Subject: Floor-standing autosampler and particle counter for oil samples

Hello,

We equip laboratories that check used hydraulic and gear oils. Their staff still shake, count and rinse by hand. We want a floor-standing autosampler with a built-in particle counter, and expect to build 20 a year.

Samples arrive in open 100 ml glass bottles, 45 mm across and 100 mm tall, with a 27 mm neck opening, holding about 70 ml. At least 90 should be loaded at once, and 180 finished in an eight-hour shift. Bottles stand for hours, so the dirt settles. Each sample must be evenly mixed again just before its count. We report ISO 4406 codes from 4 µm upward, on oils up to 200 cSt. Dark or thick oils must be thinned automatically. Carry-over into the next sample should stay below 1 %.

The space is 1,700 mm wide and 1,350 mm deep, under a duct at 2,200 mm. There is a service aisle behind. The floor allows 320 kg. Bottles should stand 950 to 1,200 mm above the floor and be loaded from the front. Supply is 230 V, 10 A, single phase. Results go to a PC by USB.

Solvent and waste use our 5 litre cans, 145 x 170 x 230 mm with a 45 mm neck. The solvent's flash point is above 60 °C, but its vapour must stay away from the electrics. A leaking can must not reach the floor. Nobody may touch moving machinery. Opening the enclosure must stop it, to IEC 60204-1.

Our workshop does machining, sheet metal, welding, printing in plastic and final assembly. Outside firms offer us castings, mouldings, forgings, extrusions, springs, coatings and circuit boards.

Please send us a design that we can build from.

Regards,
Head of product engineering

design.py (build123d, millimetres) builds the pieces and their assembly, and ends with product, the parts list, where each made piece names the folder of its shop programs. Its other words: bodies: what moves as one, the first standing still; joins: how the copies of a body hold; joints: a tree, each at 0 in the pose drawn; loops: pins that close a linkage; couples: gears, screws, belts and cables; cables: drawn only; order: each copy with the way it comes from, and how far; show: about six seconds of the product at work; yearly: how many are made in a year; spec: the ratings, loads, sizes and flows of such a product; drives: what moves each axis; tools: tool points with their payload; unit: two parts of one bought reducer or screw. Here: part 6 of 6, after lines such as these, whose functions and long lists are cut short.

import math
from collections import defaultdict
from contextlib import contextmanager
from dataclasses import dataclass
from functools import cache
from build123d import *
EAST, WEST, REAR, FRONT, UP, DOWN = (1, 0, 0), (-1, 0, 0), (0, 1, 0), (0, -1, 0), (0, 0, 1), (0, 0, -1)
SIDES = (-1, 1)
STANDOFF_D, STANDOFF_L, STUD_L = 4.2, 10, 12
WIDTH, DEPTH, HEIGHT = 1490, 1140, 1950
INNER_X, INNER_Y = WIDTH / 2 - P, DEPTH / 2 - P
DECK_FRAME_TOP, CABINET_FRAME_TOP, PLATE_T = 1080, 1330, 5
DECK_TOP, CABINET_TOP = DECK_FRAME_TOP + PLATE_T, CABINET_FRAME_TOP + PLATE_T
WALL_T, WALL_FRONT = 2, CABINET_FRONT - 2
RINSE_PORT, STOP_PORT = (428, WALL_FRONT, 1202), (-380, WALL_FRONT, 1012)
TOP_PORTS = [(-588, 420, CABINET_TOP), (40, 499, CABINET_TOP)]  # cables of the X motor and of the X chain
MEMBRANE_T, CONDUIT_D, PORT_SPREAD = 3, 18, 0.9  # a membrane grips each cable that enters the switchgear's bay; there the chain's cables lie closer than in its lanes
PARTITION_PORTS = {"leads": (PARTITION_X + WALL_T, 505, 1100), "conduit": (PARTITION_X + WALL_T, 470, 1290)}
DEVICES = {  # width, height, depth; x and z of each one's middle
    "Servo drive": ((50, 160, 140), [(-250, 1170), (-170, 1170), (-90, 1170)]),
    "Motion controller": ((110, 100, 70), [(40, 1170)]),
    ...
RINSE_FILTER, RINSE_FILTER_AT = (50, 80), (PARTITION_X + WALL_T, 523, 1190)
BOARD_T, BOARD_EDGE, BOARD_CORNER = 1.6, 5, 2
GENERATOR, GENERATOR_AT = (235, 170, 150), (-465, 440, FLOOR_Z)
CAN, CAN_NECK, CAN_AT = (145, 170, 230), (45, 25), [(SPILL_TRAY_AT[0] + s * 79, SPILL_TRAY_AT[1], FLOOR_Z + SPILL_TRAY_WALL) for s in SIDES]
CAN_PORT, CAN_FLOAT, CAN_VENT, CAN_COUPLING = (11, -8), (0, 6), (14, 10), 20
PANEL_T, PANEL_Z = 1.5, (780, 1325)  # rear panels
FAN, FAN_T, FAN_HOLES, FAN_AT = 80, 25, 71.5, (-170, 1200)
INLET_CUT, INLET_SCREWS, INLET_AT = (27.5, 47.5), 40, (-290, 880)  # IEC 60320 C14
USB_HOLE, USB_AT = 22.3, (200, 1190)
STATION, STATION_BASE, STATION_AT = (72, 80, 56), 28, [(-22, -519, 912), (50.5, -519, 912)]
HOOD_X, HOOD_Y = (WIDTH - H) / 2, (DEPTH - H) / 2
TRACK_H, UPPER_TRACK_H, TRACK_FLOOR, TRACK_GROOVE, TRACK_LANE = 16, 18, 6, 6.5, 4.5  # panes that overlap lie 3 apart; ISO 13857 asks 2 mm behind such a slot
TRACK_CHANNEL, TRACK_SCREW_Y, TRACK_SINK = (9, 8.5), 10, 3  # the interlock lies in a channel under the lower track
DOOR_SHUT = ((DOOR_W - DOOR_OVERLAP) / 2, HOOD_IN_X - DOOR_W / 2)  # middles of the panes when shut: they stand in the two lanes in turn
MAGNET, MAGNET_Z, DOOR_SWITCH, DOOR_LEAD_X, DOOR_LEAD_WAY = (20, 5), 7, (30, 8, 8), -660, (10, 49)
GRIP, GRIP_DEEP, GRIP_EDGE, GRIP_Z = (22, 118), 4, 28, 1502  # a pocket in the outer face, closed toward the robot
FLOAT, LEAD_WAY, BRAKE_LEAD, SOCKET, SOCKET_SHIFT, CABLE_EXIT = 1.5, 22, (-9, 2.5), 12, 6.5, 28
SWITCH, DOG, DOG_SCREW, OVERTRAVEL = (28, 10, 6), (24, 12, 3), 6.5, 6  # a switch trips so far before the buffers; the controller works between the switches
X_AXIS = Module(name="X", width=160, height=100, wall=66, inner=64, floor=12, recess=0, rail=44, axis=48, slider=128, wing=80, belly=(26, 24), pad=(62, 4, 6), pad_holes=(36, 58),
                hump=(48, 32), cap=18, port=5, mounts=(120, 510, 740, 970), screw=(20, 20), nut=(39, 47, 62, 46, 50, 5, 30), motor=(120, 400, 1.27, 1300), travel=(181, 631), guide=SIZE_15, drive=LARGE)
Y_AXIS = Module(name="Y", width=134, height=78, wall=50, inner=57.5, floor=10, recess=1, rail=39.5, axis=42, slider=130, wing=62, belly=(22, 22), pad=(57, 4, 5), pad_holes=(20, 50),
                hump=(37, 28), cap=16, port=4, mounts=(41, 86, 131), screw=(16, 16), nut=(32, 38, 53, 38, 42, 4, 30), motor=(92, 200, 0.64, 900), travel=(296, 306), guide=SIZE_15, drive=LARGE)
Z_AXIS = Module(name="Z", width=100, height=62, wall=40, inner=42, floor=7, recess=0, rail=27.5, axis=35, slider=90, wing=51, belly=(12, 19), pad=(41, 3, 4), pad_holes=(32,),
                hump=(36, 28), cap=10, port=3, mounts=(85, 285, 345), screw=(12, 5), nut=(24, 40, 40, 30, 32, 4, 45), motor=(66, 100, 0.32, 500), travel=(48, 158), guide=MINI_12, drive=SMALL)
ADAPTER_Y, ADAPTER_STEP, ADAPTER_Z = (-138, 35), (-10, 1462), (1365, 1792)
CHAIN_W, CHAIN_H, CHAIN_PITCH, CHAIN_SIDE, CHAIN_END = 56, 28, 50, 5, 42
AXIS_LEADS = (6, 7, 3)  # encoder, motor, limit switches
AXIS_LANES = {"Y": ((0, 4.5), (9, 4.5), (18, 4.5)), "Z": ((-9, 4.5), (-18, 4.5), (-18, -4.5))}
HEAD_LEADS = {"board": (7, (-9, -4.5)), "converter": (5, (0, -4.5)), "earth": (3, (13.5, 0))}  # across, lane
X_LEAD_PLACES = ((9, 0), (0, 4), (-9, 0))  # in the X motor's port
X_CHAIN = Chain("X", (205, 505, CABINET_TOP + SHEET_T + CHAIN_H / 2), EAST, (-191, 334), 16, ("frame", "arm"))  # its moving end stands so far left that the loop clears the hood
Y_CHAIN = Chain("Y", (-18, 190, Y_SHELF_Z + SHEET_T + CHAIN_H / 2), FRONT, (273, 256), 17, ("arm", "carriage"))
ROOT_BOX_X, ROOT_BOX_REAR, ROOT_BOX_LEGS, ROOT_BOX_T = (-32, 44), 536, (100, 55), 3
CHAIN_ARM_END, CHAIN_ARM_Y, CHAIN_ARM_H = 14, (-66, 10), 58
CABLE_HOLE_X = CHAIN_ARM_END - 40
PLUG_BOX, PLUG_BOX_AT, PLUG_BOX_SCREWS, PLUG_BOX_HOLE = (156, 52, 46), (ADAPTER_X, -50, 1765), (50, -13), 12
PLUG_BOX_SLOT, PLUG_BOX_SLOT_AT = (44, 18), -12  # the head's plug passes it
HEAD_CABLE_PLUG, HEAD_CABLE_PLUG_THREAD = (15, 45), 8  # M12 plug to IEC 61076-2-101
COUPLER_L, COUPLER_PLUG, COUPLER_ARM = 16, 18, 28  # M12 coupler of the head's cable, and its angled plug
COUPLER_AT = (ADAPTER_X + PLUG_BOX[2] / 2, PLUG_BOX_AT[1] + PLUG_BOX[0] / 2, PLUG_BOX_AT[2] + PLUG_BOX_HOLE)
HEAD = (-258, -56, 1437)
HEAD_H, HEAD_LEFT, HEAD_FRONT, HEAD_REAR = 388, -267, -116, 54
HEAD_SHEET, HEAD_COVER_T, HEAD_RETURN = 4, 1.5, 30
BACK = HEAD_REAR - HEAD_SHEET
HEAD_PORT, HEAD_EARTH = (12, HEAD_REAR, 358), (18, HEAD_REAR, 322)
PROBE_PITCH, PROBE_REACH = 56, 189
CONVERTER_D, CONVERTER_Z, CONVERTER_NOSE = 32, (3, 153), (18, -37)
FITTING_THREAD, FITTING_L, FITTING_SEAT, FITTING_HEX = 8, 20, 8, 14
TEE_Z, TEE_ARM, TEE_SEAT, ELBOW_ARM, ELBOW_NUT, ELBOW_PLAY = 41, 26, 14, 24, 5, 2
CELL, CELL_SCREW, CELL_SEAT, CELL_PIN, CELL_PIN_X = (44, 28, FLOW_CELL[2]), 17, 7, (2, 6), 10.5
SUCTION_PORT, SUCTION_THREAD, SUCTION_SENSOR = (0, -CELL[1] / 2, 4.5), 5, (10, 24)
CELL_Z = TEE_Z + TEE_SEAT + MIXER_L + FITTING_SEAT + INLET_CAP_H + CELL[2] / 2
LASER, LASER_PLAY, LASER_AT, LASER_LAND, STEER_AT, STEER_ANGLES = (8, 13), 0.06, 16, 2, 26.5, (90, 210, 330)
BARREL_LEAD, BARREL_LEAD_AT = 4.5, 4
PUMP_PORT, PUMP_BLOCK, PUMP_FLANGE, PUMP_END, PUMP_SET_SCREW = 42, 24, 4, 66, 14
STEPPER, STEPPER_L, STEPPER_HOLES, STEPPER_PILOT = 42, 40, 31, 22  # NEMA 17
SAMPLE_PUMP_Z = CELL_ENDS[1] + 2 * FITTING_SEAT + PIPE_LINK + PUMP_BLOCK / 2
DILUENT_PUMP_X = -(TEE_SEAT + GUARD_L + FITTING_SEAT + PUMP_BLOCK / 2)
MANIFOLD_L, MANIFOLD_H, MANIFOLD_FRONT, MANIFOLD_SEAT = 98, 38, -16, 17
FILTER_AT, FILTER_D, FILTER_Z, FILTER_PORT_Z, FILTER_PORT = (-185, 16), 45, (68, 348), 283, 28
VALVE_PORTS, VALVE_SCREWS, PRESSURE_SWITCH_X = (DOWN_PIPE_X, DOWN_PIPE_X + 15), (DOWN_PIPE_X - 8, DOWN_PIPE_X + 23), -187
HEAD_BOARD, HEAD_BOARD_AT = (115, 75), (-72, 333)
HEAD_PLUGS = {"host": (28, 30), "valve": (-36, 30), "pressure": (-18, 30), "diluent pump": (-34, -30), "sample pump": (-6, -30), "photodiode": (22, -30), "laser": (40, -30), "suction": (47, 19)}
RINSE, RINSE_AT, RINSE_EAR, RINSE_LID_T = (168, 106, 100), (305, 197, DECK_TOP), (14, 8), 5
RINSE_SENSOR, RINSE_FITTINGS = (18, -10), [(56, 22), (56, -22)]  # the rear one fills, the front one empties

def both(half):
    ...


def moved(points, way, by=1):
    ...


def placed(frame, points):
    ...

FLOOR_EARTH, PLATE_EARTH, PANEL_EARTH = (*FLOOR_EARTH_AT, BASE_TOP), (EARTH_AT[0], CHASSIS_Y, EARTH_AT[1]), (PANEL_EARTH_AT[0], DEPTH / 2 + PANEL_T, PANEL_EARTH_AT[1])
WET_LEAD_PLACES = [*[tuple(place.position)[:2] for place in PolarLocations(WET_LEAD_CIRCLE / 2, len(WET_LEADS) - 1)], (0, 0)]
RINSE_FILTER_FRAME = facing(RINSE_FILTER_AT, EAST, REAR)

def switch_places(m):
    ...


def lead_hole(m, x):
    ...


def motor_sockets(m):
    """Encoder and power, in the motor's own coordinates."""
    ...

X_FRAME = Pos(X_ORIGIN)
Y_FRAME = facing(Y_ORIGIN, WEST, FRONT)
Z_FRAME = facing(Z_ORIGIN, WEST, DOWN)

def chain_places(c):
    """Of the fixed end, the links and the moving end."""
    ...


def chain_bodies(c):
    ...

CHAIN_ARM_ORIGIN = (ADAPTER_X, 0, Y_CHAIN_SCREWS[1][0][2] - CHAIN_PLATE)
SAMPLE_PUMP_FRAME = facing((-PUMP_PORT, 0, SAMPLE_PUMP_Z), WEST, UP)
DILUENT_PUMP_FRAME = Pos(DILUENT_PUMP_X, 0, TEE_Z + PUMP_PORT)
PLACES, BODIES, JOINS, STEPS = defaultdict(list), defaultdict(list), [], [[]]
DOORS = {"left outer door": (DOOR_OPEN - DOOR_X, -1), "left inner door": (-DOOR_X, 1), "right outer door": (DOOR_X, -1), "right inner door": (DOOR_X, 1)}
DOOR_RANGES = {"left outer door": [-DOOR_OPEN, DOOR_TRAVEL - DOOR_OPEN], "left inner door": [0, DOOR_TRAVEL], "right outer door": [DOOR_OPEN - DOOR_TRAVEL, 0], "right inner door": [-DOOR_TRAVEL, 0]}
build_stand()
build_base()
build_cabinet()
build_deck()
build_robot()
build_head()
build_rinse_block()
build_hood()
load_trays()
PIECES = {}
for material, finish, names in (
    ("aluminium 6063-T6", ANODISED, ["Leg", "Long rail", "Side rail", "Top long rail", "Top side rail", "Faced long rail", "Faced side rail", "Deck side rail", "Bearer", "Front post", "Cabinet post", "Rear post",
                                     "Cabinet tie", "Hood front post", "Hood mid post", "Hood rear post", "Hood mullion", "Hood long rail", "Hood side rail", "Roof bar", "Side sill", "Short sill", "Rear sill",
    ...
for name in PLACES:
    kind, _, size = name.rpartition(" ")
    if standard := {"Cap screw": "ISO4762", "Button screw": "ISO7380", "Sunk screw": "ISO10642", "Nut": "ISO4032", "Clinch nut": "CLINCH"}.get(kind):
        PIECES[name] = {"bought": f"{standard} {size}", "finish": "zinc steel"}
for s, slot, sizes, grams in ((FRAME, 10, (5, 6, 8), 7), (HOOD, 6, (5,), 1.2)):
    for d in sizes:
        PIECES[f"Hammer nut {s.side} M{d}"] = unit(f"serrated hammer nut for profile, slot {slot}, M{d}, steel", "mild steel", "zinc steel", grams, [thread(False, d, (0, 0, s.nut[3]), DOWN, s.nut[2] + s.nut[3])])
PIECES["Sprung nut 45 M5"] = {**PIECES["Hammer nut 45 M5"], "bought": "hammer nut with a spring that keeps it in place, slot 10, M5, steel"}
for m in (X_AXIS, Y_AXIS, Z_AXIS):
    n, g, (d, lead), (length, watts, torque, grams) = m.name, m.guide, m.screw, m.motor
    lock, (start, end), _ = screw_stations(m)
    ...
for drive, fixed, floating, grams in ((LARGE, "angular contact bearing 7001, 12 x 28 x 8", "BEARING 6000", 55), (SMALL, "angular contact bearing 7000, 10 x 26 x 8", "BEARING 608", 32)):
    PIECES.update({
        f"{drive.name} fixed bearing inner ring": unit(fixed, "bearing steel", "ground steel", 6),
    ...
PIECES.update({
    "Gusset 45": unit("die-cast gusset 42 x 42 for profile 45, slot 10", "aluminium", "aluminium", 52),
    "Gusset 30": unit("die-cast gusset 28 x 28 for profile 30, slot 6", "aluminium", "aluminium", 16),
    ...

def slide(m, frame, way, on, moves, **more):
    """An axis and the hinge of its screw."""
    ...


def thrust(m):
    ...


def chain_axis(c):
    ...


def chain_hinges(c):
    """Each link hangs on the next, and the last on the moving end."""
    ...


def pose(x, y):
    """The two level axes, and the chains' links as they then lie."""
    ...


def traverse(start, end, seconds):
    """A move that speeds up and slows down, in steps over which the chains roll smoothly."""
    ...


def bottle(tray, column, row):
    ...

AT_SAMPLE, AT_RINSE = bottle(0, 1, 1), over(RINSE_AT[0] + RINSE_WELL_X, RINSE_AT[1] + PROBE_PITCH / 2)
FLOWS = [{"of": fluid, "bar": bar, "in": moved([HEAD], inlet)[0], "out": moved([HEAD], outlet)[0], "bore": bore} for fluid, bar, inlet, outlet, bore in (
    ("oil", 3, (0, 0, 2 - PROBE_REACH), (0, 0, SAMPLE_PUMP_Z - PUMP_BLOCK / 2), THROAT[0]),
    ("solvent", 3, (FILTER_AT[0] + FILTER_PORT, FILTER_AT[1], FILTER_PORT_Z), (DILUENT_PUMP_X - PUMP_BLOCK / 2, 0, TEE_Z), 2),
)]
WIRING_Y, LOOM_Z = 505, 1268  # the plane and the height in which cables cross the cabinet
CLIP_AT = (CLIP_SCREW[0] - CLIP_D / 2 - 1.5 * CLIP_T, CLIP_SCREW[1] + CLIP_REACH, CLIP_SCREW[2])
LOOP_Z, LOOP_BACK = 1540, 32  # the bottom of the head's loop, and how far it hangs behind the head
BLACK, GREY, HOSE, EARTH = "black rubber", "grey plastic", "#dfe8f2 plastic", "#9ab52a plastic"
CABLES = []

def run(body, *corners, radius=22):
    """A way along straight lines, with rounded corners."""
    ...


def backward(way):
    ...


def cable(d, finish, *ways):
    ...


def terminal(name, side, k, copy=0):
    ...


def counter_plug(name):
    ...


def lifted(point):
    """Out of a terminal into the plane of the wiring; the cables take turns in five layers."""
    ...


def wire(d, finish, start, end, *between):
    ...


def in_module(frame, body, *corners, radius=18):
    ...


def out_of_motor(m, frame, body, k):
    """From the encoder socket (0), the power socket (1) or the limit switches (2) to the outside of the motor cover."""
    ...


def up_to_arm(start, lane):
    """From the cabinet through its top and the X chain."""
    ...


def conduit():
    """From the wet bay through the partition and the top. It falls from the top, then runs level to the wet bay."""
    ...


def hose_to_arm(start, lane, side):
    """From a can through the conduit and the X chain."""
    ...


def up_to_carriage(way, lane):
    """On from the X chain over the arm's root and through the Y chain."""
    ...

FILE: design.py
def on_carriage(lane, *corners):
    x, y, z = chain_places(Y_CHAIN)[-1].position
    return run("carriage", (x - lane[0], y + CHAIN_END + 6, z + lane[1]), (x - lane[0], y + CHAIN_END + 30, z + lane[1]), *corners)


def in_head(*corners, radius=20):
    return run("head", *moved(corners, HEAD), radius=radius)


def head_plug(name):
    """A plug of the head's board, and a point in front of it."""
    x, z = HEAD_PLUGS[name]
    return [(HEAD_BOARD_AT[0] + x, y, HEAD_BOARD_AT[1] + z) for y in (HEAD_REAR - STANDOFF_L - BOARD_T, 10)]


def into_head(down, inside, place):
    """On from the clip, round the loop and in at the head's back. place: across and along, in the clip."""
    (clip_x, clip_y, clip_z), (port_x, port_y, port_z) = CLIP_AT, moved([HEAD_PORT], HEAD)[0]
    a, b = place
    loop = run("carriage", (clip_x + a, clip_y + b, clip_z - 40), (clip_x + a, clip_y + b, LOOP_Z - a), (port_x - a, port_y + LOOP_BACK + b, LOOP_Z - a), (port_x - a, port_y + LOOP_BACK + b, LOOP_Z + 80), radius=38 + a)
    x, y, z = HEAD_PORT
    return down + loop[1:-1] + in_head((x - a, y + LOOP_BACK + b, z - 60), (x - a, y + LOOP_BACK + b, z + b), (x - a, y - 40, z + b), *inside, radius=22)


def down_to_clip(place):
    x, y, z = moved([CLIP_AT], (*place, 0))[0]
    return [(x, y, ADAPTER_Z[1] + 26 - place[0]), (x, y, z)]


def earth_lug(point, way, t):
    """The end of the lug on an earth stud, and a point in line with it."""
    return moved([moved([point], WEST, reach)[0] for reach in (17, 35)], way, t + 2.2)


def can_port(k, side):
    """A hose port of a can's cap (0: its float switch), and a point above it."""
    x, y, z = moved([CAN_AT[k]], (CAN_PORT[0] * side, (CAN_PORT if side else CAN_FLOAT)[1], CAN[2] + CAN_NECK[1] + 4 + CAN_COUPLING * abs(side)))[0]
    return [(x, y, z), (x, y, z + 30)]


def from_wet_bay(k):
    """One of the leads through the partition's grommet."""
    x, y, z = moved([PARTITION_PORTS["leads"]], (0, *WET_LEAD_PLACES[k]))[0]
    return [(x + 18, y, z), (x, y, z), (x - 24, y, z)]


def generator_socket(k):
    x, y, z = moved([GENERATOR_AT], (40 * k, 0, GENERATOR[2]))[0]
    return [(x, y, z), (x, y, z + 70 + 15 * k)]


def wire_mains():
    for k, finish in enumerate(("brown plastic", "blue plastic", EARTH)):
        pin = (INLET_AT[0] + 8 * (k - 1), DEPTH / 2 + PANEL_T - 28, INLET_AT[1] - 10)
        cable(3, finish, run("frame", pin, *lifted(pin)[1:], *lifted(terminal("Mains filter", -1, 3 - k))[::-1], radius=10))
        if k < 2:
            wire(3, finish, terminal("Mains filter", 1, k), terminal("Breaker", 1, 2 - k))
            wire(3, finish, terminal("Breaker", -1, k), terminal("Terminal block", -1, 7 - k), (-10, WIRING_Y, 870 + 6 * k))
            wire(3, finish, terminal("Terminal block", 1, 7 - k), terminal("Contactor", 1, k), (80, WIRING_Y, 1020 + 6 * k))
            wire(3, finish, terminal("Contactor", -1, k), terminal("Servo drive", -1, k, 2))
            for drive in (2, 1):
                wire(3, finish, terminal("Servo drive", -1, k, drive), terminal("Servo drive", -1, k, drive - 1), (DEVICES["Servo drive"][1][drive][0] - 30, WIRING_Y, 1060))
    for point, way, t in ((PLATE_EARTH, REAR, WALL_T), (FLOOR_EARTH, UP, WALL_T), (PANEL_EARTH, FRONT, PANEL_T)):
        lug, ahead = earth_lug(point, way, t)
        cable(3, EARTH, run("frame", lug, *lifted(ahead), *lifted(terminal("Terminal block", -1, 0))[::-1], radius=10))
    wire(3, EARTH, terminal("Mains filter", 1, 3), terminal("Terminal block", -1, 1), (-230, WIRING_Y, 856), (150, WIRING_Y, 856))
    wire(4, GREY, terminal("Terminal block", -1, 5), terminal("Power supply", -1, 1))
    for drive in range(3):
        wire(3, EARTH, terminal("Terminal block", 1, 0), terminal("Servo drive", -1, 2, drive), (120, WIRING_Y, 1050 + 5 * drive))
    cable(6, GREY, run("frame", *generator_socket(-1), (-330, WIRING_Y, 1040), *lifted(terminal("Contactor", -1, 0))[::-1]))


def wire_controls():
    for k, finish in enumerate(("red plastic", "black plastic")):
        wire(3, finish, terminal("Power supply", 1, k), terminal("Terminal block", 1, 3 + k))
        wire(2, finish, terminal("Terminal block", -1, 3 + k), terminal("Safety relay", -1, k))
        wire(2, finish, terminal("Terminal block", 1, 3 + k), terminal("Motion controller", -1, k))
        for pump, (name, copy, output) in enumerate((("Rinse pump", 0, 9), ("Rinse pump", 1, 7), ("Feed pump", 0, 0))):
            x, y, z = terminal(name, -1, k, copy)
            cable(2, finish, run("frame", (x, y, z), (x + 12, y, z), (x + 12, y, z - 24), (x - 50, y, z - 24), *from_wet_bay(2 * pump + k), *lifted(terminal("Motion controller", 1, output + k))[::-1], radius=8))
        hub = (FAN_AT[0] + 6 * k, DEPTH / 2 - FAN_T, FAN_AT[1] - FAN / 2 + 1)
        wire(2, finish, hub, terminal("Power supply", 1, 6 + k), (-130, WIRING_Y + 15, 1080))
    wire(3, "red plastic", terminal("Terminal block", 1, 3), terminal("Contactor", 1, 2))
    wire(3, "red plastic", terminal("Contactor", -1, 2), terminal("Terminal block", -1, 2))
    wire(4, GREY, terminal("Terminal block", 1, 3), counter_plug("supply"))
    wire(3, "red plastic", terminal("Terminal block", 1, 2), counter_plug("supply"))
    wire(2, "red plastic", terminal("Terminal block", 1, 2), terminal("Motion controller", -1, 2))
    wire(4, GREY, terminal("Safety relay", 1, 2), terminal("Contactor", 1, 3))
    wire(4, GREY, terminal("Safety relay", 1, 3), terminal("Servo drive", -1, 4, 2))
    wire(4, GREY, terminal("Safety relay", -1, 2), terminal("Servo drive", -1, 4, 2))
    wire(4, GREY, terminal("Safety relay", -1, 3), terminal("Motion controller", -1, 3))
    wire(4, GREY, terminal("Terminal block", 1, 4), terminal("Servo drive", 1, 0, 2))
    wire(4, GREY, terminal("Motion controller", -1, 10), terminal("Servo drive", -1, 3, 2))
    for drive in (2, 1):
        wire(4, GREY, terminal("Servo drive", -1, 4, drive), terminal("Servo drive", -1, 3, drive - 1))
        wire(4, GREY, terminal("Servo drive", 1, 4, drive), terminal("Servo drive", 1, 0, drive - 1))
    wire(4, GREY, terminal("Motion controller", -1, 4), counter_plug("controller"))
    wire(4, BLACK, (USB_AT[0], DEPTH / 2 + PANEL_T - 24, USB_AT[1]), counter_plug("usb"))
    cable(4, GREY, run("frame", *generator_socket(0), (-320, WIRING_Y, 1075), *lifted(terminal("Motion controller", -1, 9))[::-1]))
    for k, (x, y, z) in enumerate(STATION_AT):
        gland, (across, port_y, port_z) = (x, y - STATION_BASE / 2), moved([STOP_PORT], EAST, 7 * k - 1)[0]
        under_deck = [(*gland, z + STATION[1] / 2 - 10), (*gland, 1028), (x - 20, -440, 1031), (across, port_y - 120, 1029), (across, port_y - 30, port_z), (across, WIRING_Y + 14, port_z)]
        cable(6, GREY, run("frame", *under_deck, *lifted(terminal("Safety relay", 1, k))[::-1]))
    for k in (0, 1):
        cable(3, GREY, run("frame", *can_port(k, 0), (CAN_AT[k][0] - 20, 490, 1112), *from_wet_bay(6 + k), *lifted(terminal("Motion controller", -1, 5 + k))[::-1], radius=10))


def wire_doors():
    """Each of the two channels runs from switch to switch under the track, and through the deck to the safety relay."""
    places, half, z = sorted(s * x for s in SIDES for x in DOOR_SHUT), DOOR_SWITCH[0] / 2, DECK_TOP + TRACK_CHANNEL[1] - DOOR_SWITCH[2] / 2
    (port_x, port_y, port_z), slot = STOP_PORT, DECK_FRAME_TOP + 1.5
    for channel, side in enumerate(both(1.3)):
        x, y = DOOR_LEAD_X + side, side - HOOD_Y
        for left, right in zip(places, places[1:]):
            cable(2.5, GREY, run("frame", (left + half, y, z), (right - half, y, z)))
        track = [(places[0] - half, y, z), (x, y, z), (x, -HOOD_Y, slot), (x, 8 - INNER_Y, slot)]
        under_deck = [(x, 8 - INNER_Y, 1029), (port_x - 7 + side, port_y - 120, 1029), (port_x - 7 + side, port_y - 30, port_z), (port_x - 7 + side, WIRING_Y + 14, port_z)]
        cable(2.5, GREY, run("frame", *track, *under_deck, *lifted(terminal("Safety relay", 1, channel))[::-1], radius=8))


def wire_rinse_block():
    port_x, port_y, port_z = RINSE_PORT
    x, y, z = moved([(*RINSE_SENSOR, RINSE[2] + RINSE_LID_T + 42)], RINSE_AT)[0]
    arc = [(x, y, z), (x + 4, y, z + 46), (port_x - 6, port_y - 60, port_z + 12), (port_x - 6, port_y + 40, port_z + 10), (port_x - 6, port_y + 40, 1120), (350, 400, 1112)]
    cable(4, BLACK, run("frame", *arc, *from_wet_bay(8), *lifted(terminal("Motion controller", -1, 7))[::-1], radius=24))
    inlet, outlet = (placed(RINSE_FILTER_FRAME, [(0, s * (RINSE_FILTER[1] / 2 + reach), RINSE_FILTER[0] / 2 + 1) for reach in (14, 34)]) for s in (1, -1))
    for pump, (s, fitting) in enumerate(zip(SIDES, RINSE_FITTINGS)):
        x, y, z = moved([(*fitting, RINSE[2] + RINSE_LID_T + ELBOW_ARM)], RINSE_AT)[0]
        across = port_x + 7 * s
        inward = [(x + TEE_SEAT, y, z), (across, y, z), (across, port_y - 20, port_z - 4), (across, port_y + 40, port_z - 4)]
        to_block, to_can = ([point, moved([point], EAST, reach)[0]] for point, reach in ((terminal("Rinse pump", 1, 1, pump), 46), (terminal("Rinse pump", 1, 3, pump), 70)))
        cable(6, HOSE, run("frame", *can_port(pump, -1), (to_can[1][0], 440, 1160), *to_can[::-1]))
        if pump:
            cable(6, HOSE, run("frame", *inward, *to_block[::-1]))
        else:  # the filter lies between the pump and the block
            cable(6, HOSE, run("frame", *to_block, (to_block[1][0], *inlet[1][1:]), *inlet[::-1], radius=18))
            cable(6, HOSE, run("frame", *inward, (across + 20, 500, 1140), (across - 30, *outlet[1][1:]), *outlet[::-1], radius=18))


def wire_axes():
    source = lambda axis, k: lifted(terminal("Servo drive", 1, 1 + 2 * k, axis) if k < 2 else terminal("Motion controller", 1, 2 + 2 * axis))
    for m, frame, body in ((X_AXIS, X_FRAME, "frame"), (Y_AXIS, Y_FRAME, "arm"), (Z_AXIS, Z_FRAME, "carriage")):
        near, far = moved(switch_places(m), UP, 3)
        cable(3, GREY, in_module(frame, body, moved([far], WEST, SWITCH[0] / 2)[0], moved([near], EAST, SWITCH[0] / 2)[0]))
    m, (y, z), socket = Z_AXIS, BRAKE_LEAD, motor_sockets(Z_AXIS)[1]
    floor, hole = m.rib + z, lead_hole(m, 0)
    cable(3, BLACK, in_module(Z_FRAME, "carriage", (m.length + m.cap + 14, y, floor + 3), (m.length + m.cap + 4, y, floor), (m.drive.gap - 12, y + 2, floor), (12, hole[1] - 2, hole[2] + 2), (-24, hole[1] - 2, hole[2] + 2),
                              (socket[2] - m.drive.plate + 22, socket[0], m.axis + socket[1]), (socket[2] - m.drive.plate + SOCKET / 2, socket[0], m.axis + socket[1]), radius=10))
    for k, (d, finish) in enumerate(zip(AXIS_LEADS, (BLACK, BLACK, GREY))):
        way = out_of_motor(X_AXIS, X_FRAME, "frame", k)
        (x, y, z), (port_x, port_y, _) = way[-1][1], TOP_PORTS[0]
        port = (port_x + X_LEAD_PLACES[k][0], port_y + X_LEAD_PLACES[k][1])
        cable(d, finish, way[:-1], run("frame", (x, y, z), (port_x - 10, y, z), (*port, CABINET_TOP + 22), (*port, LOOM_Z - 8 * k), (-380, WIRING_Y, LOOM_Z - 8 * k), *source(0, k)[::-1], radius=30))

        way, lane = backward(out_of_motor(Y_AXIS, Y_FRAME, "arm", k)), AXIS_LANES["Y"][k]
        (x, y, z), (end_x, end_y, end_z) = way[0][1], chain_places(X_CHAIN)[-1].position
        drop = [*[(at, end_y + lane[0], end_z - lane[1]) for at in (end_x - CHAIN_END - 6, ROOT_BOX_X[0] - 30)], (ROOT_BOX_X[0] - 24, end_y + lane[0], end_z - 55), (x + 45, y, end_z - 95), (x + 45, y, z), (x, y, z)]
        cable(d, finish, up_to_arm(source(1, k), lane), run("arm", *drop), way[1:])

        way, lane = backward(out_of_motor(Z_AXIS, Z_FRAME, "carriage", k)), AXIS_LANES["Z"][k]
        (x, y, z), hole_x, hole_z = way[0][1], CABLE_HOLE_X + (4, -4, 0)[k], CHAIN_ARM_ORIGIN[2] - CHAIN_ARM_H / 2 + (0, 0, 7)[k]
        rear, front = CHAIN_ARM_Y[1] + 34, CHAIN_ARM_Y[0] - 22  # they turn left at once, behind the chain's loop
        loop = [(hole_x + 14, rear, hole_z + 42), (hole_x, rear, hole_z), (hole_x, front, hole_z), (hole_x - 50, front, hole_z), (x + 24, ADAPTER_Y[0] - 28 - 7 * k, hole_z + 12), (x, ADAPTER_Y[0] - 22 - 7 * k, z + 20), (x, y - 8, z + 36), (x, y, z)]
        cable(d, finish, up_to_carriage(up_to_arm(source(2, k), lane), lane), on_carriage(lane, *loop), way[1:])

def wire_head():
    top = ADAPTER_Z[1]
    over_adapter = lambda k: [(-34 - 6 * k, 44 + 6 * k, top + 5), (-105, 18 + 5 * k, top + 23)]
    filter_port = (FILTER_AT[0] + FILTER_PORT + FITTING_SEAT, FILTER_AT[1], FILTER_PORT_Z)
    pump_port = (0, 0, SAMPLE_PUMP_Z + PUMP_BLOCK / 2 + FITTING_SEAT)
    lug, _ = earth_lug(HEAD_EARTH, FRONT, HEAD_SHEET)
    (x, y, z), (d, lane), place = COUPLER_AT, HEAD_LEADS["board"], (4, -4)
    cable(d, GREY, up_to_carriage(up_to_arm(lifted(counter_plug("head")), lane), lane), on_carriage(lane, (-40, y + COUPLER_PLUG, z), (x + COUPLER_ARM, y + COUPLER_PLUG, z)))
    tail, slot = y - COUPLER_L + HEAD_CABLE_PLUG_THREAD - HEAD_CABLE_PLUG[1], PLUG_BOX_AT[1] + PLUG_BOX_SLOT_AT
    through_box = run("carriage", (x, tail, z), (x, slot - 10, z), (x, slot - 10, z + 46), *down_to_clip(place))
    cable(d, GREY, into_head(through_box, [(-24, -12, HEAD_PORT[2]), *head_plug("host")[::-1]], place))
    cable(CONDUIT_D, BLACK, run("frame", *conduit(), radius=36))
    feed_in, feed_out = ([point, moved([point], EAST, reach)[0]] for point, reach in ((terminal("Feed pump", 1, 1), 90), (terminal("Feed pump", 1, 3), 110)))
    cable(6, HOSE, run("frame", *can_port(0, 1), (feed_in[1][0], 400, 1160), *feed_in[::-1]))
    for k, (d, lane, finish, start, side, inside, place) in enumerate((
        (*HEAD_LEADS["converter"], GREY, [*generator_socket(1), (-320, WIRING_Y + 10, LOOM_Z - 4)], 0, [(8, -PROBE_PITCH, 340), (0, -PROBE_PITCH, 230), (0, -PROBE_PITCH, CONVERTER_Z[1] + 14)], (-4, 4)),
        (6, (9, -4.5), HOSE, feed_out, -1, [(-20, -28, 356), (-96, -16, FILTER_PORT_Z + 6), moved([filter_port], EAST, 28)[0], filter_port], (4, 4)),
        (6, (18, -4.5), HOSE, can_port(1, 1), 1, [(0, 0, 330), pump_port], (-4, -4)),
        (*HEAD_LEADS["earth"], EARTH, [*lifted(terminal("Terminal block", 1, 1)), (130, WIRING_Y, LOOM_Z - 12)], 0, [(-10, 14, lug[2]), (-10, *lug[1:]), lug], (0, 0)),
    )):
        way = up_to_carriage(hose_to_arm(start, lane, side) if side else up_to_arm(start, lane), lane)
        cable(d, finish, way, into_head(on_carriage(lane, *over_adapter(k), *down_to_clip(place)), inside, place))
    for name, frame in (("sample pump", SAMPLE_PUMP_FRAME), ("diluent pump", DILUENT_PUMP_FRAME)):
        (socket, clear), plug = placed(frame, [(0, -STEPPER / 2 - y, STEPPER_L - 4) for y in (6, 28)]), head_plug(name)[0]
        cable(4, BLACK, in_head(socket, clear, (plug[0], clear[1], plug[2]), plug, radius=13))
    valve, switch = (sum(VALVE_PORTS) / 2, MANIFOLD_FRONT - 34, TEE_Z + 18), (PRESSURE_SWITCH_X, MANIFOLD_FRONT - 32, TEE_Z)
    cable(3, BLACK, in_head(valve, moved([valve], UP, 40)[0], (-135, -45, 330), *head_plug("valve")[::-1], radius=12))
    cable(3, BLACK, in_head(switch, moved([switch], FRONT, 20)[0], (-120, -55, 320), *head_plug("pressure")[::-1], radius=12))
    y, z = BACK - BARREL_LEAD_AT, CELL_Z
    cable(2.8, BLACK, in_head((0, CELL[1] / 2 + LASER_AT + LASER[1], z), (0, y, z + 3), (0, y, 290), (-12, 14, 300), *head_plug("laser")[::-1], radius=9))
    diode = (0, -CELL[1] / 2 - 6, z)
    gauge = moved([SUCTION_PORT], (0, -SUCTION_SENSOR[1], z + CELL[2] / 2))[0]
    for name, start, x in (("photodiode", diode, -32), ("suction", gauge, -24)):
        ahead = moved([start], FRONT, 10)[0]
        cable(2.5, BLACK, in_head(start, ahead, (x, ahead[1] - 4, start[2] + 24), (x, ahead[1] - 4, head_plug(name)[0][2]), *head_plug(name)[::-1], radius=9))


wire_mains()
wire_controls()
wire_doors()
wire_rinse_block()
wire_axes()
wire_head()

# Supply rails
#   230 V, 10 A: inlet with switch and fuse, filter, breaker C10, terminal block.
#       Straight from it: the 24 V supply (0.8 A).
#       Through two poles of the contactor: the three servo drives, 8.5 A peak each, and the ultrasonic generator (0.7 A; converter by the 5 mm coax through both chains).
#   Earth: a stud each on the mounting plate, the cabinet's floor, the rear panel and the head; the plate's serrated hammer nuts bond the frame, and the motors' earth cores the modules.
#   24 V, 6.5 A, always on: motion controller 0.35 A, the drives' logic 0.9 A, safety relay with the contactor's coil 0.3 A, fan 0.1 A, brake 0.3 A, both boards with laser and USB 0.3 A.
#       Through the contactor's third pole: the head's steppers and valve 1.7 A, and the controller's outputs for the two rinse pumps and the feed pump, 0.5 A each.
#   5 V and 3.3 V: made on the boards.
# Drives and inputs
#   X, Y and Z motors: drives 1, 2 and 3, each by a 7 mm cable of three 1 mm2 cores and earth; their encoders by 6 mm cables. Y runs through the X chain, Z through both.
#   Z brake: the brake output of drive 3, on a pair of the motor cable, and by its own lead from the motor's socket.
#   Limit switches: two an axis on one 3 mm lead to the motion controller, which also reads the level sensor and both float switches.
#   Rinse pumps: two outputs of the motion controller. One feeds the rinse block from the supply can through a filter, the other empties its waste chamber into the waste can.
#   Feed pump: a third output. It lifts the diluent to the head and holds it at 0.5 bar, so that the filter stays full and no air is drawn out of it.
#       Only these 24 V leads and those of the float switches and the level sensor pass the partition.
#   Stop button and the four door switches, in series, and the reset button: safety relay, two channels, stop category 1 of IEC 60204-1.
#       Its instant contacts call the drives' quick stop and tell the motion controller: at 12 m/s2 and 600 N, X stands after 20 mm and 0.06 s.
#       After 0.3 s its delayed contacts drop the contactor and the drives' safe torque off; the Z brake and the dynamic brakes fall in. The counter and the PC link stay up.
#   Pump steppers (1 A a phase), valve, pressure switch, suction sensor: head board, which measures the pulses.
#       The 7 mm head cable of five cores takes both 24 V rails to it, and its counts by RS-485 to the counter board; that has the USB port.

product = {
    "name": "Oil-sample autosampler with particle counter",
    "yearly": 20,
    "pieces": PIECES,
    "bodies": dict(BODIES),
    "joins": JOINS,
    "joints": [
        *slide(X_AXIS, X_FRAME, EAST, "frame", "arm"),
        *slide(Y_AXIS, Y_FRAME, REAR, "arm", "carriage"),
        *slide(Z_AXIS, Z_FRAME, UP, "carriage", "head", after=pose(*bottle(0, 2, 5))),
        *chain_hinges(X_CHAIN),
        *chain_hinges(Y_CHAIN),
        {"name": "sample pump", "type": "hinge", "on": "head", "moves": "sample pump", "at": moved([HEAD], UP, SAMPLE_PUMP_Z)[0], "axis": EAST},
        {"name": "diluent pump", "type": "hinge", "on": "head", "moves": "diluent pump", "at": moved([HEAD], (DILUENT_PUMP_X, 0, TEE_Z))[0], "axis": UP},
        *[{"name": name, "type": "slide", "on": "frame", "moves": name, "at": (x, lane * TRACK_LANE - HOOD_Y, GRIP_Z), "axis": EAST, "range": DOOR_RANGES[name]} for name, (x, lane) in DOORS.items()],
    ],
    "couples": [{"follows": f"{m.name.lower()} screw", "drive": m.name.lower(), "ratio": -360 / m.screw[1], "between": [f"{m.name} ball screw-1", f"{m.name} ball nut-1"], "unit": True} for m in (X_AXIS, Y_AXIS, Z_AXIS)],
    "drives": [
        *[{"joint": m.name.lower(), "by": [f"{m.name} motor-1", f"{m.name} motor rotor-1"], "rated": int(thrust(m)), "peak": int(3 * thrust(m)), "speed": speed, "brake": m is Z_AXIS}
          for m, speed in ((X_AXIS, 500), (Y_AXIS, 500), (Z_AXIS, 200))],
        *[{"joint": name, "by": [f"Stepper-{k}", f"Stepper shaft-{k}"], "rated": 0.2, "peak": 0.42, "speed": 1500} for k, name in ((1, "sample pump"), (2, "diluent pump"))],
    ],
    "tools": [{"on": "Sampling tube-1", "at": moved([HEAD], DOWN, PROBE_REACH)[0], "payload_kg": 0.5}],
    "loops": [{"between": chain_bodies(c)[1::-1], "at": c.start, "axis": chain_axis(c)} for c in (X_CHAIN, Y_CHAIN)],
    "cables": CABLES,
    "order": STEPS[0],
    "show": [
        *traverse((0, 0), AT_SAMPLE, 0.9),
        {"move": {"z": -145}, "seconds": 0.8},
        {"move": {"sample pump": 720, "diluent pump": 360}, "seconds": 0.6, "steady": True},
        {"move": {"z": 0}, "seconds": 0.8},
        *traverse(AT_SAMPLE, AT_RINSE, 1.9),
        {"move": {"z": -138}, "seconds": 0.8},
        {"move": {"z": 0}, "seconds": 0.8},
        *traverse(AT_RINSE, (0, 0), 1.6),
    ],
    "spec": {"size": [None, None, HEIGHT], "grams": 286000, "volts": 230, "watts": 1000, "flows": FLOWS},
}
